We supply small flying toys to a large supermarket chain, which reopens our prices every January.
For its next range the chain wants a palm-size indoor quadcopter with a lit guard ring round each propeller.

1. We need 200,000 a year, at 9 US dollars or less ex works without handset and charger. We will be asked for a lower price each year.
2. Ready to fly, it fits a tray of 140 x 140 x 45 mm and weighs under 60 g.
3. It hovers for 0.13 hours (just under 8 minutes) on one charge of a 3.7 V lithium battery, and draws no more than 13 W in hover.
4. The battery charges from our existing 5 V USB lead. That ends in a BT2.0 socket: two poles, 2.0 mm pitch, housing 5.8 x 3.8 x 5.6 mm.
5. A user changes the battery without tools. It stays on under a downward pull of 5 N. The bare cell and its wires can be reached only with a screwdriver.
6. Each ring shows a band of light in several colours at once, with no gap between light sources over 20 mm at its outer face. No wires show from above.
7. It flies with our 2.4 GHz handset out to 40 m, and holds its height by itself.
8. It survives knocks against walls and a 1 m fall onto a hard floor, and passes EN 71-1 and EN IEC 62115.
9. Users push on spare propellers by hand. Our repair bench changes a motor without soldering.
10. The maker is a toy moulder with hand assembly. Its moulds open in one straight line, without side slides, and it has no welding equipment.

The designer's answer:

**What the craft has to lift and survive**

The mass limit is 60 g and I aim for 50 g, because every gram costs flight time. Hover then takes 0.49 N from four rotors, or 0.12 N each. The other load cases are a 5 N pull on the battery and a 1 m fall, which brings 0.050 x 9.81 x 1 = 0.5 J.

At 13 W and 3.7 V the craft draws 3.5 A. A 500 mAh cell lasts 0.5 / 3.5 = 0.14 h if fully emptied. The 0.13 h asked takes 0.46 Ah, so the low-cell stop may leave only 0.04 Ah unused. A 350 mAh cell would save about 4 g and perhaps an eighth of the power, but would last only some 0.11 h. I take the 500 mAh cell, 20.5 x 37 x 7.5 mm and 13 g. Rated at 30C, it can give 15 A.

**Four rings round one battery**

The tightest layout lets four 55 mm rings touch, in a 110 mm square. The opening left between them is only 23 mm across, so the cell would lie under the propellers and block their air. I move the ring centres to 70.5 mm apart. The craft becomes 125.5 mm square, and a battery pack 34 mm wide and 47.4 mm long fits below the middle without reaching under a bore.

The battery could also go on top, but then the canopy would have to open and the electronics would lie bare at every change. Below, the pack clips on from underneath and the canopy stays closed. The flight board lies directly above it.

For the hull I consider a body with four separate rings. That means four more joints in the places that hit walls, and no welder to make them. Instead, one lower frame carries the ring troughs, spokes, motor pods and battery bay, and one upper shell closes it along a flat seam 25.5 mm above the ground. Stepped lips, sixteen pressed pegs and eight screws from below hold the two together. Both are of white polypropylene impact copolymer, mostly 0.8 mm thick. ABS would be stiffer, but it weighs about a sixth more and takes repeated knocks less well. The polypropylene also lets the light through.

**Rotors, without gears**

Brushless motors would last longer, but each needs a three-phase drive, and the price doesn't allow four of them. Gears would let the propellers turn slower, at the cost of two gears, a shaft and bearings at each corner. I choose brushed coreless motors, 7 mm across and 16 mm long, with the propeller pressed on the 1 mm shaft.

I estimate 0.6 mNm and 27,500 rpm a rotor in hover, and 1 mNm at full power. A motor of 17,000 rpm a volt gives 0.56 mNm an ampere, so 1.85 A gives 1.04 mNm. With 2.95 V left at the motor and 0.47 ohm in its winding, the speed is (2.95 - 1.85 x 0.47) x 17,000 = 35,000 rpm. Thrust rises with the square of speed, so full power gives (35,000 / 27,500)² = 1.6 times the weight. That is enough to climb and steer, though not generous. Two sintered bushes in each motor guide the shaft, and the thrust on it is only 0.2 N.

Diagonal rotors turn the same way, so the torque difference between the diagonals steers the heading. The propeller is 41.8 mm across and leaves 1.6 mm to the 45 mm bore. Its hub bore is 0.97 mm, and a step in it stops on the shaft's end, so a spare pushed on by hand ends at the right height. Green propellers mark the front and black ones the rear. Each hand has one mould, which runs both colours.

Each motor stands in a pod on three spokes that slope down at 19.5° from the ring, under the blades. Three ribs, 6.8 mm across, grip the 7 mm can. A cap snaps on above and grips it with three more. Air enters the cap's windows, passes the can and leaves through slots in the pod's floor. Soft TPE feet push into the pods from below.

**A band of light, and no wires in sight**

A few bright LEDs in each ring would be cheaper, but they would show as spots and leave long gaps. I use a bought flexible strip with 28 addressed LEDs at a 5 mm pitch. It stands on edge between the bore's wall and six posts, and shines outward through the white wall. The strip's ends meet the screw boss at the ring's far corner. There the LEDs are 31.6° apart, which is 15 mm at the outer face.

Motor leads run in a groove in the thicker spoke that points to the middle. A small cover closes the groove, held at one end by the motor cap and at the other by the shell. Next to the cap only the cover's keel lies over the leads, which reach 0.5 mm to each side there. A keel 0.8 mm wide would leave 0.1 mm of them in sight on each side, so it is 1.05 mm wide, in a 1.3 mm groove.

The cap's windows could show the leads as well. With all four caps facing one way on the craft, a window at the front right would open 3° from the thick spoke, right above them. Each pod's catches are therefore set by its own thick spoke. The cap locks with the middle of its nearest window 57° from that spoke and the window's edge 39° from it, while the leads beside the can stay within about 25°. Motor and light leads plug into the board from above. The controller holds a motor's mean current to 2 A, and its plug is rated for 2.5 A.

**The board and the switch**

The four-layer FR4 board drops over two dowels and is held by four screws. It carries the controller, radio, inertial sensor and a pressure sensor for holding height. Open-cell foam shields that sensor from the propellers' draught. A 29 mm wire antenna runs under the canopy.

At full power on a half-charged cell the craft takes 4 x 1.85 + 0.45 = 7.9 A. On a full cell the controller's limit allows 4 x 2 + 0.45 = 8.45 A, within the battery plug's 9 A only if that limit errs by less than 0.13 A a motor, which is still to be shown. A switch for that current would be large, so the small slide switch carries only the 0.45 A for lights and logic. With the logic off, resistors hold the motor transistors shut.

**A battery that a child can change but not open**

The pack is a tub closed by a lid with four screws. The cell, its leads and a BT2.0 plug are inside, and the plug mates as the pack goes on. The same plug takes the USB lead. A hump on the lid fits the frame's bay with 0.15 mm of play, so the bay takes side loads and two tongues only hold the pack up.

Each tongue's barb overlaps its ledge by 0.7 mm, or 0.55 mm with the pack pushed to one side. A 5 N pull puts 2.5 N on each, about 5.9 mm from where the tongue's floor strip begins. In a strip 8.8 x 1.2 mm that bends with 2.5 x 5.9 / (8.8 x 1.2² / 6) = 7 MPa, well below the 20 MPa or so at which this polypropylene yields. The hooks slope back by 20°, so the pull draws them deeper in.

**Making it and mending it**

At 200,000 a year every plastic piece is injection moulded. All the moulds open in a straight line: catches are formed through openings, the cap's windows are open at the top, the lead cover is moulded on its side, and the foot's soft bead strips out of its mould.

Assembly starts with the frame. Feet, motors, lead covers, caps and light strips go in, then the finished board, its screws and the plugs. The shell is pressed on and screwed from below. Propellers follow, and the closed pack clips on last. To change a motor, the bench takes off the pack, propeller and shell, pulls the plug, eases the light strip up off the leads, turns the cap by about 30° and lifts out cap, lead cover and motor.

**Check against the request**

- Price: not costed. Parts, moulding and assembly must be priced against 9 US dollars, with savings for the yearly cuts. Brushed motors, direct drive, shared propeller moulds and moulds without slides serve it.
- Tray of 140 x 140 x 45 mm: met, at 125.5 x 125.5 mm and about 38 mm high.
- Mass under 60 g: not yet shown. Bought parts with a listed mass come to 27.3 g; mouldings, fitted board, screws and leads must be added up.
- Hover time and 13 W: to be tested. Shafts take 4 x 0.6 mNm x 2,880 rad/s = 6.9 W and lights 1.6 W, which leaves 4.5 W for losses.
- USB lead: missed as it stands. The BT2.0 plug fits it, but a lithium cell may be charged to 4.2 V at most and nothing in the pack brings the lead's 5 V down to that, so overcharging and fire aren't ruled out. Before release, the lead must be shown to stop at 4.2 V, or the pack must get a charging circuit, whose room, mass and price have to be worked out.
- Battery: all met. The tongues let go within 0.85 mm of their 1.2 mm travel, the 5 N pull gives 7 MPa against about 20 MPa, and four screws close the case.
- Light: gap met, at 15 mm. The boss there may still show as a darker patch. Colours are met by the addressed LEDs, and the covers hide the wires on the spokes. Hidden wires are met at the caps too, where the windows keep 39° from the thick spoke and the leads stay within about 25°.
- Range and holding height: to be tested.
- Knocks, fall and both standards: to be tested.
- Propellers: to be tested. The force to push a 0.97 mm bore on by hand, and its grip after creep, must be measured.
- Motors: met. They plug in, so they change without soldering.
- Maker's limits: met, with no slides and no welding.

Some weak spots stay open. The thrust reserve of 1.6 holds for a half-charged cell and shrinks as it empties, so the voltage at which the craft must land has to be worked out. The blades pass only about 0.75 mm above the motor cap, or 0.55 mm if the cap rides up against its catches; if they touch in the fall test, the hub must sit higher. The gripping ribs will hold less after each motor change, and how many changes they stand is to be found. On a full cell of 4.2 V a blocked motor can draw 4.2 / (0.47 + 0.17) = 6.6 A, more than its plug is rated for, so the controller reads each motor's current and stops all four if one stays blocked for 0.1 s. The plug's maker must still confirm that pulse. The model's pack doesn't have the charging circuit that it may still need.

design.py (build123d, millimetres) builds the pieces and their assembly, and ends with product, the parts list, where each made piece names the folder of its shop programs. Its other words: bodies: what moves as one, the first standing still; joins: how the copies of a body hold; joints: a tree, each at 0 in the pose drawn; holds_by: the pair that keeps a setting, or hand, or load; stops: copies that meet at the end of a range; cables: drawn only; order: each copy with the way it comes from, and how far; show: about six seconds of the product at work; yearly: how many are made in a year; spec: the ratings, loads, sizes and flows of such a product; drives: what moves each axis; balances: it walks, flies, swims or balances. Part 1 of 2:

FILE: design.py
"""Mini LED quadcopter: four direct-drive rotors in lit guard rings. The nose points to -y."""
import math
from functools import cache

from build123d import *


# Hull: rings, webs and waist, parted at SEAM into the upper shell and the lower frame
ROTOR_PITCH = 70.5
ARM = ROTOR_PITCH / 2
RING_R, BORE_R, WAIST_R, NOTCH_R = 27.5, 22.5, 8.5, 8
BELLY, SEAM, DECK = 21, 25.5, 29.5
OUTER_ROUND, INNER_ROUND = 3.3, 1.3
WALL, HULL_DRAFT, DRAFT = 0.8, 3, 1
CORNERS = ((-1, -1), (1, -1), (1, 1), (-1, 1))  # the craft's own front right, front left, rear left, rear right
TURNS = (45, 135, 225, 315)  # each ring's own +x points to the middle of the craft
RINGS = [Location((a * ARM, b * ARM), turn) for (a, b), turn in zip(CORNERS, TURNS)]
AXES = [Pos(ring.position) for ring in RINGS]

# Fuselage rows: y, half width, canopy above the seam, chin below it
FUSELAGE = (
    (-38.0, 0.8, 0.6, 0.6), (-37.5, 2.6, 1.7, 1.8), (-36.1, 4.6, 2.9, 3.2), (-33, 7.0, 4.6, 4.1),
    (-28, 9.2, 6.5, 4.3), (-21.5, 11.4, 9.0, 4.3), (-15, 12.7, 11.0, 4.3), (-8, 13.2, 12.2, 4.3),
    (2, 13.3, 12.6, 4.3), (10, 13.1, 11.9, 4.3), (17, 12.5, 10.6, 4.3), (24, 11.0, 8.2, 4.3),
    (30, 8.5, 5.5, 4.3), (33, 5.9, 3.6, 3.6), (34.6, 3.1, 1.9, 2.0), (35.2, 0.8, 0.6, 0.6),
)
FULLNESS = 2.35
CANOPY_WALL, SUNK = 1.2, 0.45
RELIEF_L, RELIEF_TOP = 30, 31.2  # the flanks are thinned inside to clear the motor leads and the board's screws
SPINE = ((0, -32.6), (2.3, -30.4), (4.1, -24), (5.4, -15), (5.7, 0), (5.4, 12), (4.0, 19.5), (0, 23))
SIDE_PANEL, SILL = ((7.0, -20.5), (14, -19), (14, 20), (10.4, 17), (7.6, 9), (7.6, -9)), 31.7
EYE = ((3.8, -31.9), (5.2, -31.5), (6.6, -27.3), (4.4, -28.4))
FIT = 0.2  # play between mouldings that slip together or latch

# Thread-forming screws 1.4 x 4, one under each ring and one in each web, each into a spigot of the shell
SCREW_D, SCREW_L, HEAD_D, TIP_ROOM = 1.4, 4, 2.7, 0.6
PILOT_D, CLEAR_D, COUNTERBORE_D = 1.1, 1.6, 2.9
SPIGOT_D, SPIGOT_L = 2.8, 1.2
SCREW_SEAT, RING_SCREW_R = SEAM - SPIGOT_L - WALL, 24.9
WEB_SCREWS = [(a * 19, b * 11.5) for a, b in CORNERS]
HULL_SCREWS = [tuple((ring * Pos(-RING_SCREW_R, 0)).position)[:2] for ring in RINGS] + WEB_SCREWS
BOSS_D, SEAT_BOSS_D, REST_D = 3, 4.5, 2

# Light strips: each stands between the bore's wall and six posts, and ends at the ring's screw boss
STRIP_R, STRIP_T, STRIP_W, STRIP_L, STRIP_Z = 23.55, 0.2, 2.7, 142.5, 23.5
LED_COUNT, LED_PITCH, LED_SIZE, LED_T = 28, 5, 1, 0.65
STRIP_ARC, LED_ANGLE = math.degrees(STRIP_L / STRIP_R), math.degrees(LED_PITCH / STRIP_R)
RIB_T, POST_R, POST_W, POST_TOP, POST_LEAD_IN = 0.7, 23.75, 1.3, 26.4, 0.7
STRIP_RIB_ANGLES = [s * k * LED_ANGLE for s in (1, -1) for k in (2, 8, 13)]  # between the LEDs

# The rings' seam: a lip on each wall steps into the shell, and four pegs a ring are pressed into the frame's bosses
LIP_H, LIP_T, LIP_PLAY = 0.8, 0.6, 0.06
PEG_R, PEG_D, PEG_L, PEG_HOLE = 25.7, 1.2, 2, 1.12
PEG_ANGLES = (60, 135, -60, -135)
OUTER_LIPS, BORE_LIP = ((40, PEG_ANGLES[0] - 3), (PEG_ANGLES[0] + 3, PEG_ANGLES[1] - 3), (PEG_ANGLES[1] + 3, 175)), (5, 175)

# Motor pods and spokes
POD_Z, POD_R, POD_TOP_R, POD_WALL = 3.5, 4.85, 5, 0.75
FLARE_Z, COLLAR_R, COLLAR_BORE_R, COLLAR_Z = (15.2, 16.8), 6.05, 5.35, 19.4
LUG_Z, LUG_W, LUG_ROUND = 20.4, 1.6, 0.45
CATCH_ANGLES, LUG_ANGLES = (90, 210, 330), (30, 150, 270)  # in the ring's frame, clear of the spokes and the lead groove
POD_VENT, POD_VENT_R = (2.6, 1.2), 3.15  # let the air that enters the cap's windows out past the can
CATCH_R, CATCH_W, CATCH_WINDOW = 5, 3, 1.4
SPOKE_ANGLES, SPOKE_T, SPOKE_DEPTH, SPOKE_ROUND = (0, 120, 240), 1.3, 4.2, 0.4
LEAD_SPOKE_T, LEAD_SPOKE_DEPTH = 2.7, 4.6
SPOKE_TOP, SPOKE_SLOPE = 25.15, 19.5  # height at the ring's bore, and degrees
GROOVE_W, GROOVE_DEPTH, COVER_T, KEEL_T, KEEL_DEPTH = 1.3, 3.3, 0.8, 1.05, 2.05  # lead way in the thick spoke
CAP_Z, CAP_TOP, CAP_R, CAP_SKIRT_R, CAP_FLAT = 17.7, 24, 4.95, 5.3, 4.97
GATE_NOTCH = 1.6  # in the cap's skirt, so that the gate's stub stands clear of the pod's collar
WINDOW_W, WINDOW_Z, WINDOW_R, WINDOW_ANGLE = 2.4, 21, 3.85, 48
CAP_TURN = 135  # in the ring's frame: the cap is locked by the catches, and its windows are clear of the leads
FOOT_D, FOOT_STEM_D, FOOT_BEAD_D = 4.4, 2.4, 3.2

# Propeller hub and the coreless motor 7 x 16 with its 1 mm shaft
MOTOR_D, MOTOR_L, MOTOR_Z, SHAFT_D, SHAFT_OUT, SHAFT_CHAMFER = 7, 16, 6.8, 1, 4.5, 0.15
POCKET_D = 6.8  # across the three straight crush ribs of the pod and of the cap
HUB_D, HUB_H, HUB_Z, HUB_RECESS = 3, 4.3, 23.9, 0.2
HUB_BORE, HUB_EYE = 0.97, 0.6  # formed by a ground pin and held to 0.01; the step between them seats on the shaft's end
HUB_DEPTH = MOTOR_Z + MOTOR_L + SHAFT_OUT - HUB_Z
# Blade rows: radius, width, rise from the trailing to the leading edge (27 mm of pitch), thickness
BLADE = ((0.7, 1.8, 1.6, 1), (3, 3.5, 2.4, 1), (6, 5.4, 2.8, 0.9), (10, 6.6, 2.7, 0.8), (14, 6.4, 2.0, 0.8), (17.5, 5.3, 1.3, 0.8),
         (19.8, 3.6, 0.8, 0.8), (20.9, 1.4, 0.3, 0.8))
# The blade is a cambered aerofoil with a rounded nose. Stations: share of the width behind the leading edge, share of the thickness
BLADE_STATIONS, BLADE_CAMBER = ((0.1, 0.9), (0.35, 1), (0.7, 1)), 0.06
BLADE_Z, BLADE_NOSE, BLADE_TAIL = 2.45, 0.3, 0.6  # a land on the nose and a blunt trailing edge, so that the mould fills
BLADE_ANGLES = (18, 92, 10, 150)

# Battery pack: the door is its tub, and a screwed lid shuts the cell and the plug in. The lid's hump fits the frame's bay
DOOR, DOOR_Z, DOOR_CORNER, DOOR_ROUND, DOOR_DRAFT = (34, 47.4), 14.5, 4.5, 2.2, 4
CELL, CELL_Y, CELL_Z = (20.5, 37, 7.5), -2.5, DOOR_Z + WALL  # over its tape and protection board
CELL_ROOM = (20.8, 37.6, 8)  # the cell can swell by 0.5
LID_T, HUMP_ROUND, PACK_PLAY = 0.7, 1, 0.15
LID_Z, BAY_TOP = BELLY - LID_T, CELL_Z + CELL_ROOM[2] + LID_T + PACK_PLAY
PACK_SCREWS, PACK_SEAT = [(a * 13.6, b * 15) for a, b in CORNERS], 19.8
LATCH_W, LATCH_SLIT, LATCH_Z, LATCH_TOP, BARB, LATCH_TRAVEL = 9, 1, 23.6, 26.4, 0.8, 1.2
HOOK_ANGLE, LATCH_PLAY, LATCH_LEAD_IN, FLARE_TOP, SIDE_FLOOR = 20, 0.15, 1.2, 22.6, 1.2

# Flight board and what stands on it
BOARD_Z, BOARD_T, BOARD_CORNER = 26.6, 0.8, 1
BOARD_TOP = BOARD_Z + BOARD_T
BOARD_HALF = ((8, -20), (15, -8), (15, 8), (8, 22), (5, 25), (5, 30))
MOTOR_SOCKET_Y, LIGHT_SOCKET_Y, POWER_Y = 8, 15.4, 20.2
SIDE_SCREWS, POWER_SCREWS = [(s * 12.9, 0) for s in (-1, 1)], [(s * 5.4, POWER_Y) for s in (-1, 1)]
BOARD_SCREWS = SIDE_SCREWS + POWER_SCREWS
BOARD_RESTS = [(a * 11.6, b * MOTOR_SOCKET_Y) for a, b in CORNERS]
DOWELS, DOWEL_D, DOWEL_HOLE, DOWEL_L = [(0, s * LIGHT_SOCKET_Y) for s in (-1, 1)], 1.4, 1.6, 2.6
SPRUE_POST = (0, -22.2)  # ahead of the board, where the sprue's stub touches nothing
LEAD_PITCH, SOCKET_BACK, SOCKET_MOUTH, SOCKET_H = 1.2, 2, 2.5, 1.55  # Molex Pico-EZmate, plugged from above
MOTOR_SOCKETS = [Location((a * 8.4, b * MOTOR_SOCKET_Y, BOARD_TOP), -90 * a) for a, b in CORNERS]
LIGHT_SOCKETS = [Location((a * 4.9, b * LIGHT_SOCKET_Y, BOARD_TOP), -90 * a) for a, b in CORNERS]
POWER_PITCH, POWER_HOLE, POWER_BODY = 2, 1.1, (5.8, 3.8, 5.6)  # BT2.0, its housing
PLUG_BODY, PLUG_RIB, PLUG_CUPS = 3.2, 0.8, 2  # behind the plug's mating face
PLUG_TIGHT = 0.03
POWER_SOCKET = Pos(0, POWER_Y, BOARD_Z) * Rot(180, 0, 0)
SWITCH_Y, SWITCH_BODY, SWITCH_TRAVEL, KNOB, KNOB_L = 27.1, (9, 3.6, 3.5), 2, 1.5, 2
SLIDER, SLIDER_GAP, SLIDER_TIGHT = 3.1, 0.15, 0.08
BAROMETER, FOAM_D, FOAM_HOLE, FOAM_T = (0, 7), 9.6, 3.6, 2.5
ANTENNA_PAD, ANTENNA_HOLE, ANTENNA_TURN, ANTENNA_L, ANTENNA_RISE = (4.4, -11.05), 0.5, 10, 29, 6.5

UP = (Align.CENTER, Align.CENTER, Align.MIN)
DOWN = (Align.CENTER, Align.CENTER, Align.MAX)


def tan(degrees):
    return math.tan(math.radians(degrees))


def both_sides(points):
    """An outline and its mirror image about x = 0."""
    return [[(s * x, y) for x, y in points][::s] for s in (1, -1)]


def drafted(sketch, root, tip, angle=DRAFT):
    """The sketch, true at the height root and narrowing toward the height tip."""
    way = Vector(0, 0, tip - root)
    with BuildPart() as prism:
        extrude(Pos(0, 0, root) * sketch, way.length, dir=way.normalized())
        sides = [f for f in prism.faces() if abs(f.normal_at().Z) < 0.5]
        draft(sides, Plane((0, 0, root), z_dir=way), angle)
    return prism.part


def pad(length, width, root, tip, corner=0.0, angle=DRAFT):
    """A drafted rib, pad or pocket about the origin."""
    with BuildSketch() as plan:
        RectangleRounded(length, width, corner) if corner else Rectangle(length, width)
    return drafted(plan.sketch, root, tip, angle)


def pin(d, tip, root):
    """A drafted boss or core pin about the origin, d across at its tip."""
    with BuildPart() as cone:
        with Locations(Plane((0, 0, tip), z_dir=(0, 0, root - tip))):
            Cone(d / 2, d / 2 + abs(root - tip) * tan(0.6), abs(root - tip), align=UP)
    return cone.part


def round_rings(angles, radius):
    """The same places on all four rings."""
    return [ring * Rot(0, 0, angle) * Pos(radius, 0) for ring in RINGS for angle in angles]


# ---- The skin of the hull

def blend(radius, inset):
    """The round between two rings: where it touches one (outward, sideways), and how far out its apex lies."""
    lean = math.asin(ARM / (RING_R + radius))
    ring = RING_R - inset
    return ARM - ring * math.cos(lean), ARM - ring * math.sin(lean), ARM - (RING_R + radius) * math.cos(lean) - radius - inset


def outline(inset):
    """The hull in plan: four ring arcs, a round waist on each side and a notch at nose and tail."""
    (waist_x, waist_y, waist), (notch_y, notch_x, notch) = blend(WAIST_R, inset), blend(NOTCH_R, inset)
    with BuildSketch() as plan:
        with BuildLine():
            for a, b in CORNERS:
                ThreePointArc((a * notch_x, b * notch_y), (a * (ARM + RING_R - inset), b * ARM), (a * waist_x, b * waist_y))
            for s in (-1, 1):
                ThreePointArc((s * waist_x, -waist_y), (s * waist, 0), (s * waist_x, waist_y))
                ThreePointArc((-notch_x, s * notch_y), (0, s * notch), (notch_x, s * notch_y))
        make_face()
    return plan.sketch


@cache
def deck(side, inset):
    """Rings and webs above (1) or below (-1) the seam, from 1 mm past it, inset from the outer skin."""
    high = (DECK - SEAM if side > 0 else SEAM - BELLY) - inset
    slope, bore = tan(HULL_DRAFT), BORE_R + inset
    with BuildPart() as mouth:
        with BuildSketch(Plane.XZ) as section:
            lip = (bore + high * slope, high)
            Polygon((0, -2), (bore - 2 * slope, -2), lip, (bore + 3, high), (bore + 3, high + 1), (0, high + 1), align=None)
            fillet(section.vertices().sort_by_distance(Vector(*lip))[0], INNER_ROUND - inset)
        revolve(axis=Axis.Z)
    with BuildPart() as half:
        add(drafted(outline(inset - slope), -1, high, HULL_DRAFT))
        fillet(half.faces().sort_by(Axis.Z)[-1].edges(), OUTER_ROUND - inset)
        with Locations(*[ring * Rot(0, 0, 60) for ring in RINGS]):
            add(mouth.part, mode=Mode.SUBTRACT)
    return half.part.moved(Location((0, 0, SEAM), (0, 0 if side > 0 else 180, 0)))


def arch(y, wide, high):
    """A section of the fuselage. It runs on a little past the seam, so that it crosses it with draft."""
    past, points = 0.15, []
    for k in range(13):
        c, s = math.cos(k * math.pi / 12), math.sin(k * math.pi / 12)
        reach = (abs(c) ** FULLNESS + abs(s) ** FULLNESS) ** (-1 / FULLNESS)
        points.append((wide * reach * c, y, SEAM + high * (reach * s - past) / (1 - past)))
    top = Edge.make_spline(points, parameters=list(range(13)))
    return Face(Wire([top, Edge.make_line(points[-1], points[0])]))


@cache
def fuselage(side, inset):
    """Canopy (1) or chin (-1), lofted through steps along the rows that are closer toward the ends, inset from the outer skin."""
    rail = Edge.make_spline([(row[1], row[0], row[2 if side > 0 else 3]) for row in FUSELAGE])
    steps, sections = 30, []
    for k in range(steps + 1):
        t = 0.6 * k / steps + 0.2 * (1 - math.cos(k * math.pi / steps))
        at, way = rail @ t, rail % t
        normal = Vector((way.X + way.Z) / 2, way.Y).normalized()
        sections.append(arch(at.Y + inset * normal.X, at.X - inset * normal.Y, side * (at.Z - inset * normal.Y)))
    with BuildPart() as body:
        loft(sections)
    return body.part


@cache
def canopy():
    """The canopy with its sunk spine, side panels and eyes."""
    with BuildPart() as sunk:
        with BuildSketch(Plane.XY.offset(SEAM + 1)):
            with BuildLine():
                Spline(*SPINE, *[(-x, y) for x, y in SPINE[-2:0:-1]], periodic=True)
            make_face()
            for eye in both_sides(EYE):
                Polygon(*eye, align=None)
        extrude(amount=15, dir=(0, 0, 1))
        with BuildSketch(Plane.XY.offset(SILL)):
            for panel in both_sides(SIDE_PANEL):
                Polygon(*panel, align=None)
        extrude(amount=10)
        add(fuselage(1, SUNK), mode=Mode.SUBTRACT)
    with BuildPart() as body:
        add(fuselage(1, 0))
        add(sunk.part, mode=Mode.SUBTRACT)
    return body.part


def lips(play=0.0):
    """The lips on the frame's ring walls; with play, the shell's rebates for them."""
    outer, bore, top = RING_R - WALL / 2 + play - LIP_PLAY, BORE_R + WALL / 2 - play + LIP_PLAY, SEAM + LIP_H + 2 * play
    inside, back = outer - LIP_T - 2 * play, BORE_R + WALL + 4 * play
    lead_in, over = (0, 0.5) if play else (0.2, 0)
    outer_lip = ((inside - 0.04, SEAM - 2.6), (outer, SEAM - 1), (outer, top - 0.4), (outer - lead_in, top), (inside, top))
    bore_lip = ((bore, SEAM - 0.4), (back, SEAM - 0.4), (back, top), (bore + lead_in / 2, top), (bore, top - 0.4))
    with BuildPart() as ring:
        for section, (start, end) in (*[(outer_lip, arc) for arc in OUTER_LIPS], (bore_lip, BORE_LIP)):
            for first in (start - over, -end - over):
                with BuildSketch(Plane.XZ.rotated((0, 0, first))):
                    Polygon(*section, align=None)
                revolve(axis=Axis.Z, revolution_arc=end - start + 2 * over)
    return [place * lip for place in RINGS for lip in ring.solids()]


# ---- Upper shell

@cache
def make_upper_shell():
    with BuildPart() as fittings:
        with Locations(*round_rings([180], RING_SCREW_R)):
            add(pad(7, BOSS_D + 0.1, DECK, SEAM))
        with Locations(*round_rings(PEG_ANGLES, PEG_R + 1)):
            add(pad(3.6, PEG_D + 0.3, DECK, SEAM, 0.5))
        with Locations(*round_rings(STRIP_RIB_ANGLES, STRIP_R)):
            add(pad(2, RIB_T + 0.1, DECK, POST_TOP + FIT))
        with Locations(*WEB_SCREWS):
            add(pin(BOSS_D, SEAM, DECK))
        add(deck(1, WALL / 2), mode=Mode.INTERSECT)
    with BuildPart() as relief:
        add(pad(ARM, RELIEF_L, SEAM - 1, RELIEF_TOP))
        add(fuselage(1, WALL), mode=Mode.INTERSECT)
    with BuildPart() as peg:
        Cylinder(PEG_D / 2, PEG_L, align=DOWN)
        chamfer(peg.edges().sort_by(Axis.Z)[0], 0.3)
    with BuildPart() as shell:
        add(deck(1, 0))
        add(canopy())
        split(bisect_by=Plane.XY.offset(SEAM), keep=Keep.TOP)
        add(deck(1, WALL), mode=Mode.SUBTRACT)
        add(fuselage(1, CANOPY_WALL), mode=Mode.SUBTRACT)
        add(relief.part, mode=Mode.SUBTRACT)
        add(fittings.part)
        add(lips(LIP_PLAY), mode=Mode.SUBTRACT)
        with Locations(*[at * Pos(0, 0, SEAM) for at in round_rings(PEG_ANGLES, PEG_R)]):
            add(peg.part)
        with Locations(*HULL_SCREWS):
            with Locations((0, 0, SEAM)):
                Cone(SPIGOT_D / 2 - 0.1, SPIGOT_D / 2, SPIGOT_L, align=DOWN)
            add(pin(PILOT_D, SCREW_SEAT + SCREW_L + TIP_ROOM, SEAM - SPIGOT_L), mode=Mode.SUBTRACT)
    return shell.part


# ---- Lower frame

def spoke_top(r):
    return SPOKE_TOP - (BORE_R - r) * tan(SPOKE_SLOPE)


def sloping_bar(thick, top, bottom, r0, r1, rounded=()):
    """A bar along the spokes' slope from radius r0 to r1, its heights from their upper edge, rounded below (0) or above (1)."""
    foot = thick / 2 - (top - bottom) * tan(DRAFT)
    way = Vector(r1 - r0, 0, spoke_top(r1) - spoke_top(r0))
    with BuildPart() as bar:
        with BuildSketch(Plane.YZ.offset(r0)) as section:
            z = spoke_top(r0)
            Polygon((-foot, z + bottom), (foot, z + bottom), (thick / 2, z + top), (-thick / 2, z + top), align=None)
            if rounded:
                fillet([v for level in rounded for v in section.vertices().group_by(Axis.Y)[level]], SPOKE_ROUND)
        extrude(amount=way.length, dir=way.normalized())
    return bar.part


def lead_groove(more=0.0):
    return sloping_bar(GROOVE_W + 2 * more, 0.6, -GROOVE_DEPTH - more, MOTOR_D / 2, BORE_R + 1.3)


def catch_windows():
    """The openings through which the mould forms the catches' undersides."""
    with BuildPart() as windows:
        with Locations(*[Rot(0, 0, a) * Pos(CATCH_R + 0.9, 0) for a in CATCH_ANGLES]):
            add(pad(2, CATCH_WINDOW, FLARE_Z[0] - 1, COLLAR_Z, angle=0.6))
    return windows.part


@cache
def pod():
    """A motor pod with its three spokes."""
    floor, seat_r, pocket_r = POD_Z + WALL, MOTOR_D / 2 - 0.6, POCKET_D / 2
    with BuildPart() as bore:
        with BuildSketch(Plane.XZ):
            Polygon((0, POD_Z), (FOOT_STEM_D / 2, POD_Z), (FOOT_STEM_D / 2, floor), (POD_R - POD_WALL, floor), (POD_TOP_R - POD_WALL, CAP_Z),
                    (COLLAR_BORE_R, CAP_Z), (COLLAR_BORE_R, SEAM), (0, SEAM), align=None)
        revolve(axis=Axis.Z)
    with BuildPart() as rib:  # seat and crush rib for the motor can
        with BuildSketch(Plane.XZ):
            Polygon((seat_r, floor - 0.2), (POD_R - 0.4, floor - 0.2), (POD_R - 0.4, CAP_Z - 0.1), (pocket_r, CAP_Z - 1.6),
                    (pocket_r, MOTOR_Z), (seat_r, MOTOR_Z), align=None)
        extrude(amount=1, both=True)
        add(pad(12, 1.1, POD_Z, CAP_Z, angle=0.6), mode=Mode.INTERSECT)
    with BuildPart() as catch:
        with BuildSketch(Plane.XZ):
            Polygon((CATCH_R, COLLAR_Z), (COLLAR_R, COLLAR_Z), (COLLAR_BORE_R + 0.05, LUG_Z), (CATCH_R, COLLAR_Z + 0.3), align=None)
        revolve(axis=Axis.Z)
    with BuildPart() as crown:
        with Locations((0, 0, COLLAR_Z)):
            Cylinder(COLLAR_R, LUG_Z - COLLAR_Z, align=UP)
            fillet(crown.edges().sort_by(Axis.Z)[-1], LUG_ROUND)
            Cylinder(COLLAR_BORE_R, LUG_Z - COLLAR_Z, align=UP, mode=Mode.SUBTRACT)
        for angle in CATCH_ANGLES:
            add(catch.part & (Rot(0, 0, angle) * Solid.make_box(7, CATCH_WINDOW - 0.2, SEAM, Plane((0, 0.1 - CATCH_WINDOW / 2, 0)))))
        with BuildSketch():
            for angles, width in ((CATCH_ANGLES, CATCH_W), (LUG_ANGLES, LUG_W)):
                with Locations(*[Rot(0, 0, a) * Pos(COLLAR_BORE_R, 0) for a in angles]):
                    Rectangle(2, width)
        extrude(amount=SEAM, mode=Mode.INTERSECT)
    with BuildPart() as cup:
        with BuildSketch(Plane.XZ) as section:
            Polygon((0, POD_Z), (POD_R, POD_Z), (POD_TOP_R, FLARE_Z[0]), (COLLAR_R, FLARE_Z[1]), (COLLAR_R, COLLAR_Z), (0, COLLAR_Z), align=None)
            fillet(section.vertices().sort_by_distance((POD_R, POD_Z))[0], 0.5)
        revolve(axis=Axis.Z)
        for angle in SPOKE_ANGLES:
            section = (SPOKE_T, 0, -SPOKE_DEPTH) if angle else (LEAD_SPOKE_T, -COVER_T, -LEAD_SPOKE_DEPTH)
            add(sloping_bar(*section, POD_R - 0.4, BORE_R + 1.5, (0, 1) if angle else (0,)), rotation=(0, 0, angle))
        add(bore.part, mode=Mode.SUBTRACT)
        for angle in SPOKE_ANGLES:
            add(rib.part, rotation=(0, 0, angle + 60))
        with BuildSketch(Plane.XY.offset(POD_Z)):
            with PolarLocations(POD_VENT_R, len(SPOKE_ANGLES)):
                SlotOverall(*POD_VENT, rotation=90)
        extrude(amount=WALL, mode=Mode.SUBTRACT)
        with BuildSketch(Plane.XZ):  # eases the leads round into their groove
            r = POD_TOP_R - POD_WALL
            z = spoke_top(r) - GROOVE_DEPTH
            Polygon((r - 0.3, z - 0.9), (r + 0.8, z + 0.5), (r - 0.3, z + 0.5), align=None)
        extrude(amount=GROOVE_W / 2 - 0.1, both=True, mode=Mode.SUBTRACT)
        add(catch_windows(), mode=Mode.SUBTRACT)
        add(crown.part)
    return cup.part


def cell_room(more, root):
    """The room for the upper part of the cell, grown by more, and widening down to the height root."""
    top = CELL_Z + CELL_ROOM[2] + more
    grown = more + (top - root) * tan(DRAFT)
    return Pos(0, CELL_Y) * pad(CELL_ROOM[0] + 2 * grown, CELL_ROOM[1] + 2 * grown, root, top, 0.3 + grown)


def bay(more=0.0, root=BELLY - 1):
    """The pocket that locates the pack by its hump."""
    return cell_room(LID_T + PACK_PLAY + more, root)


def counterbores(more=0.0):
    with BuildPart() as holes:
        with Locations(*HULL_SCREWS):
            add(pin(COUNTERBORE_D + 2 * more, SCREW_SEAT + more, BELLY - 1))
    return holes.part


@cache
def make_lower_frame():
    latch_x, slot_w, floor = DOOR[0] / 2, LATCH_W + 2 * PACK_PLAY, BELLY + 0.6
    with BuildPart() as post:  # a seat under the light strip, and a post that leads it in
        with BuildSketch(Plane.XZ):
            back = POST_R + POST_W
            Polygon((BORE_R, BELLY), (RING_R, BELLY), (RING_R, STRIP_Z), (back, STRIP_Z), (back - 0.05, POST_TOP), (POST_R + POST_LEAD_IN, POST_TOP),
                    (POST_R + 0.03, POST_TOP - 1.5 * POST_LEAD_IN), (POST_R, STRIP_Z), (BORE_R, STRIP_Z), align=None)
        extrude(amount=1, both=True)
        add(pad(3 * RING_R, RIB_T + 0.1, BELLY, DECK, angle=0.6), mode=Mode.INTERSECT)
    with BuildPart() as peg_hole:
        with Locations((0, 0, SEAM)):
            Cylinder(PEG_HOLE / 2, PEG_L + 0.3, align=DOWN)
            Cone(PEG_HOLE / 2 - 0.1, PEG_HOLE / 2 + 0.2, 0.45, align=DOWN)
    with BuildPart() as dowel:  # finds its hole in the board before the slider and the socket reach the floor
        add(pin(DOWEL_D + 1.2, BOARD_Z, BAY_TOP))
        with Locations((0, 0, BOARD_Z)):
            Cylinder(DOWEL_D / 2, DOWEL_L, align=UP)
        with BuildSketch(Plane.XZ):
            Polygon((DOWEL_D / 2, BOARD_TOP + 0.4), (DOWEL_D / 2, BOARD_Z + DOWEL_L), (DOWEL_D / 2 - 0.3, BOARD_Z + DOWEL_L), align=None)
        revolve(axis=Axis.Z, mode=Mode.SUBTRACT)
    with BuildPart() as fittings:
        with Locations(*round_rings([180], RING_SCREW_R)):
            add(pad(7, SEAT_BOSS_D + 0.1, BELLY, SEAM))
        with Locations(*round_rings(PEG_ANGLES, PEG_R + 0.6)):
            add(pad(3.9, 2.6, BELLY, SEAM, 1.1))
        with Locations(*round_rings(STRIP_RIB_ANGLES, 0)):
            add(post.part)
        with Locations(*WEB_SCREWS):
            add(pin(SEAT_BOSS_D, SEAM, BELLY))
        with Locations((-latch_x - 1, 0), (latch_x + 1, 0)):
            add(pad(4, slot_w + 1.6, BELLY, LATCH_Z - LATCH_PLAY))
        add(deck(-1, WALL / 2), mode=Mode.INTERSECT)
        add(bay(WALL, floor))
        with Locations(*[(x, y - BOSS_D / 2 - 0.2) for x, y in POWER_SCREWS]):
            add(pad(BOSS_D - 1, 2, floor, BAY_TOP + WALL / 2))
        with Locations(*BOARD_SCREWS):
            add(pin(BOSS_D - 0.1, BOARD_Z, floor))
        with Locations(*BOARD_RESTS):
            add(pin(REST_D, BOARD_Z, floor))
        with Locations(*DOWELS):
            add(dowel.part)
        with Locations(SPRUE_POST):
            add(pin(REST_D, BOARD_Z + DOWEL_L, floor))
    with BuildPart() as frame:
        add(deck(-1, 0))
        add(fuselage(-1, 0))
        add(pad(DOOR[0] - 2 * DOOR_CORNER, DOOR[1] + 0.1, BELLY + 2.5, BELLY))  # flat land for the door's ends
        add([ring * pod() for ring in RINGS])
        split(bisect_by=Plane.XY.offset(SEAM), keep=Keep.BOTTOM)
        add(deck(-1, WALL), mode=Mode.SUBTRACT)
        add(fuselage(-1, WALL), mode=Mode.SUBTRACT)
        add(fittings.part)
        add(lips())
        with BuildPart(mode=Mode.SUBTRACT):
            add(bay())
            add(counterbores())
            with Locations(*RINGS):
                add(lead_groove())
            with Locations(*[(x, y, SCREW_SEAT) for x, y in HULL_SCREWS]):
                Cylinder(CLEAR_D / 2, WALL, align=UP)
            with Locations(*HULL_SCREWS):
                add(pin(SPIGOT_D + FIT, SEAM - SPIGOT_L, SEAM))
            with Locations(*round_rings(PEG_ANGLES, PEG_R)):
                add(peg_hole.part)
            with Locations(*BOARD_SCREWS):
                add(pin(PILOT_D, BOARD_TOP - SCREW_L - TIP_ROOM, BOARD_Z))
            with BuildSketch(Plane.XY.offset(BELLY - 1)):  # openings for the latches, the battery socket and the slider
                with GridLocations(DOOR[0] + FIT / 2 - WALL - LATCH_TRAVEL, 0, 2, 1):
                    Rectangle(FIT / 2 + WALL + LATCH_TRAVEL, slot_w)
                with Locations((0, POWER_Y)):
                    RectangleRounded(POWER_BODY[0] + 2 * FIT, POWER_BODY[1] + 2 * FIT, FIT)
                with Locations((0, SWITCH_Y)):
                    RectangleRounded(SLIDER + SWITCH_TRAVEL + 0.9, SLIDER + 0.4, 0.3)
            extrude(amount=LATCH_Z - BELLY + 1)
            with BuildSketch(Plane.XZ):  # ledges that slope like the barbs, over flared mouths
                lip, back, top = latch_x + FIT / 2, latch_x + BARB + LATCH_PLAY, LATCH_Z - LATCH_PLAY
                for ledge in both_sides(((lip, top), (back, top - (back - lip) * tan(HOOK_ANGLE)), (back, LATCH_TOP), (lip, LATCH_TOP))):
                    Polygon(*ledge, align=None)
                for flare in both_sides(((lip, BELLY), (lip + LATCH_LEAD_IN, BELLY), (lip, FLARE_TOP))):
                    Polygon(*flare, align=None)
            extrude(amount=slot_w / 2, both=True)
    return frame.part


# ---- Small mouldings

def cap_windows():
    with BuildPart() as windows:
        with BuildSketch(Plane.YZ.offset(WINDOW_R)) as notch:
            with Locations((0, WINDOW_Z)):
                Trapezoid(WINDOW_W - 0.1, 4, 90 + DRAFT, align=(Align.CENTER, Align.MIN))
            fillet(notch.vertices().group_by(Axis.Y)[0], 0.8)
        extrude(amount=2)
    return [Rot(0, 0, WINDOW_ANGLE + 120 * k) * windows.part for k in range(3)]


def make_motor_cap():
    """Snaps under the pod's three catches, grips the can on three ribs and traps it. Turned until its windows face the catches, it lifts off."""
    roof, step, top_r, hole = MOTOR_Z + MOTOR_L + FIT, COLLAR_Z - FIT, POD_R, HUB_D / 2 + 0.3
    with BuildPart() as rib:
        with BuildSketch(Plane.XZ):
            grip, wall = POCKET_D / 2, CAP_R - POD_WALL / 2
            Polygon((grip, roof + FIT), (grip, roof - 1.5), (grip + 0.3, roof - 2.4), (wall, roof - 2.4), (wall, roof + FIT), align=None)
        extrude(amount=RIB_T / 2, both=True)
    with BuildPart() as cap:
        with BuildSketch(Plane.XZ) as section:
            Polygon((CAP_R - POD_WALL, CAP_Z), (CAP_SKIRT_R - 0.3, CAP_Z), (CAP_SKIRT_R, CAP_Z + 0.6), (CAP_SKIRT_R, step), (CAP_R, step),
                    (top_r, CAP_TOP), (hole, CAP_TOP), (hole, roof), (top_r - POD_WALL, roof), align=None)
            fillet(section.vertices().sort_by_distance((top_r, CAP_TOP))[0], 0.4)
        revolve(axis=Axis.Z)
        with PolarLocations(0, 3, WINDOW_ANGLE + 60):
            add(rib.part)
        add(cap_windows(), mode=Mode.SUBTRACT)
        with BuildSketch(Plane.XY.offset(CAP_Z)):  # a flat in the skirt under each window, and the gate's notch
            with PolarLocations(CAP_FLAT, 3, WINDOW_ANGLE):
                Rectangle(1, CAP_SKIRT_R, align=(Align.MIN, Align.CENTER))
            with Locations((CAP_FLAT, 0)):
                Rectangle(1, GATE_NOTCH, align=(Align.MIN, Align.CENTER))
        extrude(amount=step - CAP_Z, mode=Mode.SUBTRACT)
    return cap.part


def make_lead_cover():
    """The thick spoke's top. Its keel lies over the leads, with one end under the cap and the other under the shell."""
    toe, heel, end = CAP_R - 0.35, CAP_SKIRT_R + FIT, BORE_R + WALL - 0.1
    with BuildPart() as cover:
        with BuildSketch(Plane.XZ):
            Polygon((toe, spoke_top(toe) - KEEL_DEPTH), (end, spoke_top(end) - KEEL_DEPTH), (end, spoke_top(end)), (heel, spoke_top(heel)),
                    (heel, CAP_Z + 0.55), (heel - 0.35, CAP_Z - 0.1), (toe, CAP_Z - 0.1), align=None)
        extrude(amount=KEEL_T / 2, both=True)
        add(sloping_bar(LEAD_SPOKE_T, 0, -COVER_T, COLLAR_R + FIT, BORE_R - FIT, (1,)))
    return cover.part


def make_foot():
    r, stem, bead, neck = FOOT_D / 2, FOOT_STEM_D / 2, FOOT_BEAD_D / 2, POD_Z + WALL
    with BuildPart() as foot:
        with BuildSketch(Plane.XZ) as section:
            Polygon((0, 0), (r - 0.1, 0), (r, POD_Z), (stem, POD_Z), (stem, neck), (bead, neck), (bead, neck + 0.25), (stem - 0.3, neck + 1.1), (0, neck + 1.1), align=None)
            fillet(section.vertices().sort_by_distance((r, 0))[0], 0.5)
        revolve(axis=Axis.Z)
    return foot.part


def camber_line(row, hand):
    """A blade's section from the leading to the trailing edge: the points of its middle line, each with the thickness there."""
    _, wide, rise, thick = row
    stations = ((0, BLADE_NOSE), *[(s, share * thick) for s, share in BLADE_STATIONS], (1, BLADE_TAIL))
    return [(Vector(hand * wide * (0.5 - s), BLADE_Z + rise * (0.5 - s) + 4 * BLADE_CAMBER * wide * s * (1 - s)), t) for s, t in stations]


def propeller(hand):
    """Two blades on a hub that is pressed on the motor's 1 mm shaft until its step meets the shaft's end. hand: 1 turns anticlockwise, -1 clockwise."""
    with BuildPart() as blade:
        for row in BLADE:
            back, face = ([at + Vector(0, side * t / 2) for at, t in camber_line(row, hand)] for side in (1, -1))
            with BuildSketch(Plane.YZ.offset(row[0])):
                with BuildLine():
                    Line(back[0], face[0])
                    Spline(*face)
                    Line(face[-1], back[-1])
                    Spline(*back[::-1])
                make_face()
        loft()
    with BuildPart() as prop:
        Cylinder(HUB_D / 2, HUB_H, align=UP)
        fillet(prop.edges().filter_by(GeomType.CIRCLE), 0.3)
        with PolarLocations(0, 2):
            add(blade.part)
        with BuildSketch(Plane.XZ):
            bore, eye, floor = HUB_BORE / 2, HUB_EYE / 2, HUB_H - HUB_RECESS
            Polygon((0, 0), (bore + 0.15, 0), (bore, 0.3), (bore, HUB_DEPTH - SHAFT_CHAMFER), (SHAFT_D / 2 - SHAFT_CHAMFER, HUB_DEPTH), (eye, HUB_DEPTH),
                    (eye, floor), (0.7, floor), (0.85, HUB_H), (0, HUB_H), align=None)
        revolve(axis=Axis.Z, mode=Mode.SUBTRACT)
    return prop.part


def make_propeller_ccw():
    return propeller(1)


def make_propeller_cw():
    with BuildPart() as prop:
        add(mirror(propeller(1), Plane.XZ, mode=Mode.PRIVATE))
    return prop.part


def tub(inset):
    """The door's outer form, or the room in it."""
    with BuildPart() as form:
        add(pad(DOOR[0] - 2 * inset, DOOR[1] - 2 * inset, BELLY, DOOR_Z + inset, DOOR_CORNER - inset, DOOR_DRAFT))
        fillet(form.faces().sort_by(Axis.Z)[0].edges(), DOOR_ROUND - inset)
    return form.part


def make_battery_door():
    """The belly, and the tub of the battery pack. Its barbs hook back, so that load draws them in; pinched, its two tongues let go."""
    x, rib, seat = DOOR[0] / 2, WALL + 0.15, BOARD_Z - POWER_BODY[2] - PLUG_BODY
    cradle_x, plug_back = (CELL_ROOM[0] + rib) / 2, POWER_Y + POWER_BODY[1] / 2
    with BuildPart() as fittings:
        with GridLocations(2 * cradle_x, 0, 2, 1):  # a wall along each side of the cell
            add(pad(rib, DOOR[1], DOOR_Z, LID_Z - 0.1, angle=0.6))
        with GridLocations(2 * cradle_x + x, 0, 2, 1):  # a thicker floor under each tongue
            add(pad(x, LATCH_W + LATCH_SLIT, DOOR_Z, DOOR_Z + SIDE_FLOOR))
        with Locations(*PACK_SCREWS):
            add(pin(BOSS_D - 0.1, PACK_SEAT - LID_T, DOOR_Z))
            add(pad(2 * (PACK_SCREWS[1][0] - cradle_x), rib, DOOR_Z, PACK_SEAT - LID_T - FIT))
        with Locations((0, POWER_Y - POWER_BODY[1] / 2 + rib / 2)):  # the plug floats on three ribs, two of which back it up
            add(pad(POWER_BODY[0] - 1, rib, DOOR_Z, seat))
        with GridLocations(POWER_BODY[0] - 2, 0, 2, 1):
            for front, top in ((plug_back - RIB_T, seat), (plug_back + FIT / 2, LID_Z)):
                with Locations((0, front + 2)):
                    add(pad(rib, 4, DOOR_Z, top, angle=0.6))
        add(tub(WALL / 2), mode=Mode.INTERSECT)
    with BuildPart() as tongues:
        with BuildSketch(Plane.XZ):
            for hook in both_sides(((x - WALL, BELLY), (x, BELLY), (x, LATCH_Z + BARB * tan(HOOK_ANGLE)), (x + BARB, LATCH_Z), (x + BARB, LATCH_Z + 0.5),
                                    (x - 0.25, LATCH_TOP), (x - WALL + 0.07, LATCH_TOP))):
                Polygon(*hook, align=None)
        extrude(amount=LATCH_W / 2, both=True)
        with BuildSketch(Plane.YZ):
            for corner in both_sides(((LATCH_W / 2, LATCH_TOP - LATCH_LEAD_IN), (LATCH_W / 2, LATCH_TOP), (LATCH_W / 2 - LATCH_LEAD_IN, LATCH_TOP))):
                Polygon(*corner, align=None)
        extrude(amount=DOOR[0], both=True, mode=Mode.SUBTRACT)
    with BuildPart() as door:
        add(tub(0))
        add(tub(WALL), mode=Mode.SUBTRACT)
        add(fittings.part)
        add(tongues.part)
        with GridLocations(2 * x, LATCH_W + LATCH_SLIT, 2, 2):
            add(pad(2 * (x - cradle_x - RIB_T), LATCH_SLIT + 0.2, DOOR_Z - 1, BELLY + 1, 0.5, 0.7), mode=Mode.SUBTRACT)
        with Locations(*PACK_SCREWS):
            add(pin(PILOT_D, PACK_SEAT - SCREW_L - TIP_ROOM, PACK_SEAT - LID_T), mode=Mode.SUBTRACT)
    return door.part


def lid_counterbores(more=0.0):
    with BuildPart() as holes:
        with Locations(*PACK_SCREWS):
            add(pin(COUNTERBORE_D + 2 * more, PACK_SEAT - more, BELLY))
    return holes.part


def hump(more, root):
    with BuildPart() as form:
        add(cell_room(more, root))
        fillet(form.faces().sort_by(Axis.Z)[-1].edges(), HUMP_ROUND - LID_T + more - 0.05)
    return form.part


def make_battery_lid():
    """Lies flush in the door's rim, covers the cell and holds the plug down by its rib"""
    inset = WALL + PACK_PLAY
    with BuildPart() as lid:
        with BuildSketch(Plane.XY.offset(LID_Z)):
            RectangleRounded(DOOR[0] - 2 * inset, DOOR[1] - 2 * inset, DOOR_CORNER - inset)
            with GridLocations(DOOR[0], 0, 2, 1):
                RectangleRounded(2 * (WALL + LATCH_TRAVEL), LATCH_W + 2 * LATCH_SLIT, 0.5, mode=Mode.SUBTRACT)
            with Locations((0, POWER_Y + POWER_BODY[1] / 2)):
                RectangleRounded(POWER_BODY[0] + 2 * FIT, 2 * (POWER_BODY[1] + FIT), FIT, mode=Mode.SUBTRACT)
        extrude(amount=LID_T)
        add(hump(LID_T, LID_Z))
        add(hump(0, LID_Z), mode=Mode.SUBTRACT)
        with Locations(*PACK_SCREWS):
            add(pin(COUNTERBORE_D + 2 * LID_T, PACK_SEAT - LID_T, LID_Z))
            Cylinder(CLEAR_D / 2, BELLY, align=UP, mode=Mode.SUBTRACT)
        add(lid_counterbores(), mode=Mode.SUBTRACT)
    return lid.part


def make_switch_slider():
    """Pressed home on the switch's knob before the board goes in. Its flange is wider than the frame's slot under the tail"""
    with BuildPart() as slider:
        with BuildSketch():
            RectangleRounded(SLIDER + 0.2, SLIDER + 1.7, 0.4)
        extrude(amount=-RIB_T)
        with BuildSketch():
            RectangleRounded(SLIDER, SLIDER, 0.4)
        extrude(amount=-KNOB_L - 0.9)
        fillet(slider.faces().sort_by(Axis.Z)[0].edges(), 0.3)
        Box(KNOB - SLIDER_TIGHT, KNOB - SLIDER_TIGHT, KNOB_L - SLIDER_GAP, align=DOWN, mode=Mode.SUBTRACT)
        chamfer(slider.faces().sort_by(Axis.Z)[-1].inner_wires()[0].edges(), 0.3)
    return slider.part


def make_sensor_foam():
    """Open-cell collar round the barometer, squeezed between the board and the bay's roof"""
    with BuildPart() as foam:
        Cylinder(FOAM_D / 2, FOAM_T, align=UP)
        Cylinder(FOAM_HOLE / 2, FOAM_T, align=UP, mode=Mode.SUBTRACT)
    return foam.part


# ---- Flight board and bought parts

def pins(count, pitch):
    return [((k - (count - 1) / 2) * pitch, 0) for k in range(count)]


def board_outline():
    right, left = both_sides(BOARD_HALF)
    with BuildSketch() as plan:
        Polygon(*right, *left, align=None)
        fillet(plan.vertices(), BOARD_CORNER)
    return plan.sketch


def make_flight_board():
    with BuildPart() as board:
        with BuildSketch():
            add(board_outline())
            with Locations(*BOARD_SCREWS):
                Circle(CLEAR_D / 2, mode=Mode.SUBTRACT)
            with Locations(*DOWELS):
                Circle(DOWEL_HOLE / 2, mode=Mode.SUBTRACT)
            with Locations(*[(x, POWER_Y) for x, _ in pins(2, POWER_PITCH)]):
                Circle(POWER_HOLE / 2, mode=Mode.SUBTRACT)
            with Locations(ANTENNA_PAD):
                Circle(ANTENNA_HOLE / 2, mode=Mode.SUBTRACT)
        extrude(amount=BOARD_T)
    return board.part


def make_motor_case():
    """Steel can, sleeve with two sintered bushes, magnet, end cap and brushes."""
    r, top, bush = MOTOR_D / 2, MOTOR_L, SHAFT_D / 2 + 0.015
    with BuildPart() as case:
        with BuildSketch(Plane.XZ) as section:
            Polygon((0, 0), (r, 0), (r, top), (1.1, top), (1.1, top + 0.5), (bush, top + 0.5), (bush, top - 1.2), (0.8, top - 1.2), (0.8, 5.8), (bush, 5.8),
                    (bush, 4.3), (1.1, 4.3), (1.1, 4.8), (2.45, 4.8), (2.45, top - 2), (1.1, top - 2), (1.1, top - 0.4), (r - 0.35, top - 0.4), (r - 0.35, 1), (0, 1), align=None)
            fillet(section.vertices().sort_by_distance((r, top))[0], 0.4)
        revolve(axis=Axis.Z)
        with Locations((-0.89, 0, 2), (0.89, 0, 2)):
            Box(0.14, MOTOR_D - 0.6, 0.6)
    return case.part


def make_motor_armature():
    """Shaft, commutator and ironless cup winding."""
    r, end = SHAFT_D / 2, MOTOR_L + SHAFT_OUT
    with BuildPart() as armature:
        with BuildSketch(Plane.XZ):
            Polygon((0, 1.02), (r, 1.02), (r, 1.3), (0.8, 1.3), (0.8, 3.2), (3, 3.2), (3, MOTOR_L - 1), (2.6, MOTOR_L - 1), (2.6, 4), (r, 4),
                    (r, end - SHAFT_CHAMFER), (r - SHAFT_CHAMFER, end), (0, end), align=None)
        revolve(axis=Axis.Z)
    return armature.part


def make_light_strip():
    """Flexible circuit with its LEDs facing outward, fed at its middle."""
    with BuildPart() as strip:
        with BuildSketch(Plane.XZ.rotated((0, 0, -STRIP_ARC / 2))):
            with Locations((STRIP_R, STRIP_W / 2)):
                Rectangle(STRIP_T, STRIP_W)
        revolve(axis=Axis.Z, revolution_arc=STRIP_ARC)
        with Locations((0, 0, STRIP_W / 2)):
            with PolarLocations(STRIP_R, LED_COUNT, (1 - LED_COUNT) * LED_ANGLE / 2, LED_COUNT * LED_ANGLE):
                Box(STRIP_T / 2 + LED_T, LED_SIZE, LED_SIZE, align=(Align.MIN, Align.CENTER, Align.CENTER))
    return strip.part


def plug_form(count, tight=0.0):
    """A 1.2 mm plug as it lies in its socket. Its ears key it and take the pull of the leads."""
    wide = (count - 1) * LEAD_PITCH + 1.6 + tight
    with BuildPart() as part:
        with BuildSketch(Plane.XY.offset(SOCKET_H)):
            with Locations((0, SOCKET_MOUTH)):
                Rectangle(wide, SOCKET_MOUTH + SOCKET_BACK - 0.6, align=(Align.CENTER, Align.MAX))
            Rectangle(wide + 0.6, 1.6)
        extrude(amount=0.3 - SOCKET_H)
    return part.part


def make_lead_socket(count):
    with BuildPart() as socket:
        with Locations((0, SOCKET_MOUTH, 0)):
            Box((count - 1) * LEAD_PITCH + 3, SOCKET_MOUTH + SOCKET_BACK, SOCKET_H, align=(Align.CENTER, Align.MAX, Align.MIN))
        add(plug_form(count), mode=Mode.SUBTRACT)
    return socket.part


def make_lead_plug(count):
    with BuildPart() as plug:
        add(plug_form(count, PLUG_TIGHT))
        chamfer(plug.faces().sort_by(Axis.Z)[0].edges(), 0.25)
    return plug.part


def power_tongue(tight=0.0):
    """The part of the BT2.0 plug that enters its socket; two bevelled corners key it."""
    with BuildPart() as part:
        with BuildSketch(Plane.XY.offset(POWER_BODY[2])) as plan:
            Rectangle(POWER_BODY[0] - 1.1 + tight, POWER_BODY[1] - 1.1)
            chamfer(plan.vertices().group_by(Axis.Y)[0], 0.7)
        extrude(amount=-4.2)
    return part.part

def make_battery_socket():
    with BuildPart() as socket:
        Box(*POWER_BODY, align=UP)
        add(power_tongue(), mode=Mode.SUBTRACT)
        chamfer(socket.faces().sort_by(Axis.Z)[-1].inner_wires()[0].edges(), 0.3)
        with Locations(*pins(2, POWER_PITCH)):
            Cylinder(POWER_HOLE / 2 - 0.05, BOARD_T + 0.7, align=DOWN)
    return socket.part


def make_battery_plug():
    """Tongue, body with its grip rib, and the two solder cups."""
    with BuildPart() as plug:
        add(power_tongue(PLUG_TIGHT))
        chamfer(plug.faces().sort_by(Axis.Z)[0].edges(), 0.4)
        with Locations((0, 0, POWER_BODY[2])):
            Box(*POWER_BODY[:2], PLUG_BODY, align=UP)
            with Locations((0, 0, PLUG_RIB)):
                Box(POWER_BODY[0] + 2 * PLUG_RIB, POWER_BODY[1], PLUG_RIB, align=UP)
            with Locations(*pins(2, POWER_PITCH)):
                Cylinder(0.7, PLUG_BODY + PLUG_CUPS, align=UP)
    return plug.part


def make_antenna():
    """A quarter wave of insulated wire that rises from the board and runs aft under the canopy."""
    with BuildPart() as wire:
        with BuildLine(Plane.YZ) as way:
            FilletPolyline((0, -BOARD_T - 0.5), (0, ANTENNA_RISE), (ANTENNA_L - ANTENNA_RISE, ANTENNA_RISE), radius=2)
        with BuildSketch(Plane.XY.offset(-BOARD_T - 0.5)):
            Circle(ANTENNA_HOLE / 2 - 0.03)
        sweep(path=way.line)
    return wire.part


def make_cell():
    with BuildPart() as cell:
        Box(*CELL, align=UP)
        fillet(cell.edges().filter_by(Axis.Y), 1.2)
    return cell.part


def make_switch_body():
    with BuildPart() as body:
        Box(*SWITCH_BODY, align=DOWN)
        with Locations((0, 0, -SWITCH_BODY[2])):
            Box(KNOB + SWITCH_TRAVEL, KNOB + 0.06, 1, align=UP, mode=Mode.SUBTRACT)
            with Locations((0, 0, 0.5)):
                Box(4 + SWITCH_TRAVEL, 2.66, 1.56, align=UP, mode=Mode.SUBTRACT)
    return body.part


def make_switch_knob():
    with BuildPart() as knob:
        with Locations((0, 0, 0.53)):
            Box(4, 2.6, 1.5, align=UP)
            Box(KNOB, KNOB, KNOB_L + 0.53, align=DOWN)
    return knob.part


def make_screw():
    with BuildPart() as screw:
        with BuildSketch(Plane.XZ):
            Polygon((0, -SCREW_L), (0.15, -SCREW_L), (SCREW_D / 2, 1.1 - SCREW_L), (SCREW_D / 2, 0), (HEAD_D / 2, 0), (HEAD_D / 2, 0.67), (0.95, 1.16), (0, 1.16), align=None)
        revolve(axis=Axis.Z)
        with Locations((0, 0, 1.16)):
            Box(1.5, 0.35, 0.6, align=DOWN, mode=Mode.SUBTRACT)
            Box(0.35, 1.5, 0.6, align=DOWN, mode=Mode.SUBTRACT)
    return screw.part


# ---- Wiring

def lead(d, colour, corners):
    """A wire on the frame, in straight runs from corner to corner, with bends of three diameters' radius."""
    corners = [Vector(p) for p in corners]
    runs = [(b - a).normalized() for a, b in zip(corners, corners[1:])]
    way = [(corners[0], runs[0])]
    for corner, before, after in zip(corners[1:], runs, runs[1:]):
        reach = 3 * d * tan(before.get_angle(after) / 2)
        apex = corner + (after - before).normalized() * (math.hypot(reach, 3 * d) - 3 * d)
        middle = [(apex, (before + after).normalized())] if reach > d else []
        way += [(corner - before * reach, before), *middle, (corner + after * reach, after)]
    way.append((corners[-1], runs[-1]))
    return {"d": d, "finish": f"{colour} plastic", "through": [["frame", [round(v, 3) for v in p], [round(v, 3) for v in w]] for p, w in way]}


def on(place, *points):
    return [(place * Pos(p)).position for p in points]


def motor_leads(k):
    """Thin-walled AWG 28, from the end cap up beside the can, along the covered groove, under the light strip and over the board's edge to the plug."""
    (a, b), ring, socket, wires = CORNERS[k], RINGS[k], MOTOR_SOCKETS[k].position, []
    mouth, z, loop = abs(socket.X) + SOCKET_MOUTH, BOARD_TOP + SOCKET_H / 2, MOTOR_Z - 1.8
    for s, colour in zip((-1, 1), (("red", "blue") if k % 2 else ("white", "black"))[::a * b]):
        lift, y = 0.62 - GROOVE_DEPTH + 0.29 * s, abs(socket.Y) + s * LEAD_PITCH / 2
        pod_way = on(ring, (0.2, s * 2.2, MOTOR_Z), (0.2, s * 2.2, loop), (3.6, s * 1.3, loop), (3.6, s * 1.3, 7.5), (3.85, s * 0.4, 12),
                     *[(r, s * across, spoke_top(r) + lift) for r, across in ((3.83, 0.24), (BORE_R + 3 - 0.5 * s, 0))])
        hull_way = [(a * (14.4 - 0.5 * s), b * (13 + 0.4 * s), z), (a * (13.6 - 0.5 * s), b * y, z), (a * mouth, b * y, z)]
        wires.append(lead(0.55, colour, pod_way + hull_way))
    return wires


def light_leads(k):
    """Supply, data and ground in AWG 30, from their sealed pads at the strip's middle to the plug."""
    (a, b), ring, socket, wires = CORNERS[k], RINGS[k], LIGHT_SOCKETS[k].position, []
    mouth, z = abs(socket.X) + SOCKET_MOUTH, BOARD_TOP + SOCKET_H / 2
    for s, colour in zip((-1, 0, 1), ("red", "green", "black")[::a * b]):
        y, across, high = abs(socket.Y) + s * LEAD_PITCH, -a * b * 0.8 * s, STRIP_Z + STRIP_W - 0.6
        ring_way = on(ring, (STRIP_R + STRIP_T / 2, across, high), (STRIP_R + 1, across, high))
        wires.append(lead(0.5, colour, [*ring_way, (a * 13, b * (y + 1), z), (a * 9, b * y, z), (a * mouth, b * y, z)]))
    return wires


def battery_leads():
    """Thin-walled AWG 22, inside the pack, from the protection board at the cell's rear end to the sides of the plug's solder cups."""
    end, cup, z = CELL_Y + CELL[1] / 2, POWER_PITCH / 2 + 0.7, BOARD_Z - POWER_BODY[2] - PLUG_BODY - PLUG_CUPS / 2
    tab = cup + POWER_Y - end
    return [lead(1.2, colour, [(s * tab, end, z), (s * tab, POWER_Y, z), (s * cup, POWER_Y, z)]) for s, colour in ((1, "red"), (-1, "black"))]


if __name__ == "__main__":
    case, armature, cap, foot, strip, screw = make_motor_case(), make_motor_armature(), make_motor_cap(), make_foot(), make_light_strip(), make_screw()
    ccw, cw, cover = make_propeller_ccw(), make_propeller_cw(), make_lead_cover()
    motor_socket, motor_plug, light_socket, light_plug = make_lead_socket(2), make_lead_plug(2), make_lead_socket(3), make_lead_plug(3)
    motors = [ring * Pos(0, 0, MOTOR_Z) for ring in RINGS]
    hubs = [axis * Location((0, 0, HUB_Z), angle) for axis, angle in zip(AXES, BLADE_ANGLES)]
    knob_at = Location((SWITCH_TRAVEL / 2, SWITCH_Y, BOARD_Z - SWITCH_BODY[2]))
    assembly = Compound(children=[
        Location() * make_lower_frame(),  # Lower frame-1
        Location() * make_upper_shell(),  # Upper shell-1
        Location() * make_battery_door(),  # Battery door-1
        Location() * make_battery_lid(),  # Battery lid-1
        *[ring * Rot(0, 0, CAP_TURN) * cap for ring in RINGS],  # Motor cap
        *[ring * cover for ring in RINGS],  # Lead cover
        *[axis * foot for axis in AXES],  # Foot
        *[at * case for at in motors[::2]],  # CCW motor case
        *[at * armature for at in motors[::2]],  # CCW motor armature
        *[at * case for at in motors[1::2]],  # CW motor case
        *[at * armature for at in motors[1::2]],  # CW motor armature
        hubs[0] * ccw,  # Front CCW propeller-1
        hubs[1] * cw,  # Front CW propeller-1
        hubs[2] * ccw,  # Rear CCW propeller-1
        hubs[3] * cw,  # Rear CW propeller-1
        *[ring * Pos(0, 0, STRIP_Z) * strip for ring in RINGS],  # LED strip
        Location((0, 0, BOARD_Z)) * make_flight_board(),  # Flight board-1
        Location((*BAROMETER, BOARD_Z - FOAM_T)) * make_sensor_foam(),  # Sensor foam-1
        Location((*ANTENNA_PAD, BOARD_TOP), ANTENNA_TURN) * make_antenna(),  # Antenna-1
        *[at * motor_socket for at in MOTOR_SOCKETS],  # Motor socket
        *[at * motor_plug for at in MOTOR_SOCKETS],  # Motor plug
        *[at * light_socket for at in LIGHT_SOCKETS],  # Strip socket
        *[at * light_plug for at in LIGHT_SOCKETS],  # Strip plug
        POWER_SOCKET * make_battery_socket(),  # Battery socket-1
        POWER_SOCKET * make_battery_plug(),  # Battery plug-1
        Location((0, CELL_Y, CELL_Z)) * make_cell(),  # Battery-1
        Location((0, SWITCH_Y, BOARD_Z)) * make_switch_body(),  # Power switch-1
        knob_at * make_switch_knob(),  # Switch knob-1
        knob_at * Pos(0, 0, -SLIDER_GAP) * make_switch_slider(),  # Switch slider-1
        *[Location((x, y, SCREW_SEAT), (180, 0, 0)) * screw for x, y in HULL_SCREWS],  # Hull screw
        *[Location((x, y, BOARD_TOP)) * screw for x, y in BOARD_SCREWS],  # Board screw
        *[Location((x, y, PACK_SEAT)) * screw for x, y in PACK_SCREWS],  # Pack screw
    ])


def copies(name, count=4):
    return [f"{name}-{k + 1}" for k in range(count)]


ROTORS = ("front right rotor", "front left rotor", "rear left rotor", "rear right rotor")
SENSES = (1, -1, 1, -1)  # seen from above, 1 is anticlockwise
CASES = ("CCW motor case-1", "CW motor case-1", "CCW motor case-2", "CW motor case-2")
ARMATURES = [name.replace("case", "armature") for name in CASES]
PROPELLERS = ("Front CCW propeller-1", "Front CW propeller-1", "Rear CCW propeller-1", "Rear CW propeller-1")
MOTOR = "coreless DC motor 7 x 16, 1 mm shaft, 3.7 V 1.9 A, 17000 rpm a volt, 0.47 ohm, "
SWITCH = "slide switch JS202011JCQN, two poles, each 6 V 0.3 A"
WHITE = {"material": "PP", "finish": "white plastic"}  # a milky impact copolymer through which the strips light the rings
FRAME, BOARD, ABOVE, BELOW = "Lower frame-1", "Flight board-1", [0, 0, 1], [0, 0, -1]

product = {
    "name": "Mini LED quadcopter",
    "yearly": 200000,
    "balances": True,
    "pieces": {
        "Lower frame": {"folder": "lower_frame", **WHITE},  # impact copolymer of PP
        "Upper shell": {"folder": "upper_shell", **WHITE},  # impact copolymer of PP
        "Battery door": {"folder": "battery_door", **WHITE},
        "Battery lid": {"folder": "battery_lid", **WHITE},
        "Motor cap": {"folder": "motor_cap", **WHITE},
        "Lead cover": {"folder": "lead_cover", **WHITE},
        "Switch slider": {"folder": "switch_slider", **WHITE},
        "Foot": {"folder": "foot", "material": "TPE", "finish": "#808080 plastic"},
        "Front CCW propeller": {"folder": "propeller_ccw", "material": "PP", "finish": "#7fd010 plastic"},
        "Front CW propeller": {"folder": "propeller_cw", "material": "PP", "finish": "#7fd010 plastic"},
        "Rear CCW propeller": {"folder": "propeller_ccw", "material": "PP", "finish": "black plastic"},
        "Rear CW propeller": {"folder": "propeller_cw", "material": "PP", "finish": "black plastic"},
        "Flight board": {"folder": "flight_board", "material": "FR4", "finish": "green"},
        "Sensor foam": {"folder": "sensor_foam", "material": "foam", "finish": "black foam"},
        "CCW motor case": {"bought": MOTOR + "anticlockwise", "material": "steel", "finish": "steel", "grams": 2.4},
        "CCW motor armature": {"bought": MOTOR + "anticlockwise", "material": "steel", "finish": "steel", "grams": 0.5},
        "CW motor case": {"bought": MOTOR + "clockwise", "material": "steel", "finish": "steel", "grams": 2.4},
        "CW motor armature": {"bought": MOTOR + "clockwise", "material": "steel", "finish": "steel", "grams": 0.5},
        "LED strip": {"bought": "addressable RGB LED strip 2.7 x 142.5, 28 LEDs 1010 of the low-voltage kind, leads sealed on, 3.7 V 0.4 W", "finish": "white plastic", "grams": 0.4},
        "Battery": {"bought": "lithium polymer cell 752035, 3.7 V 500 mAh 30C, with protection board and thermistor", "finish": "aluminium", "grams": 13},
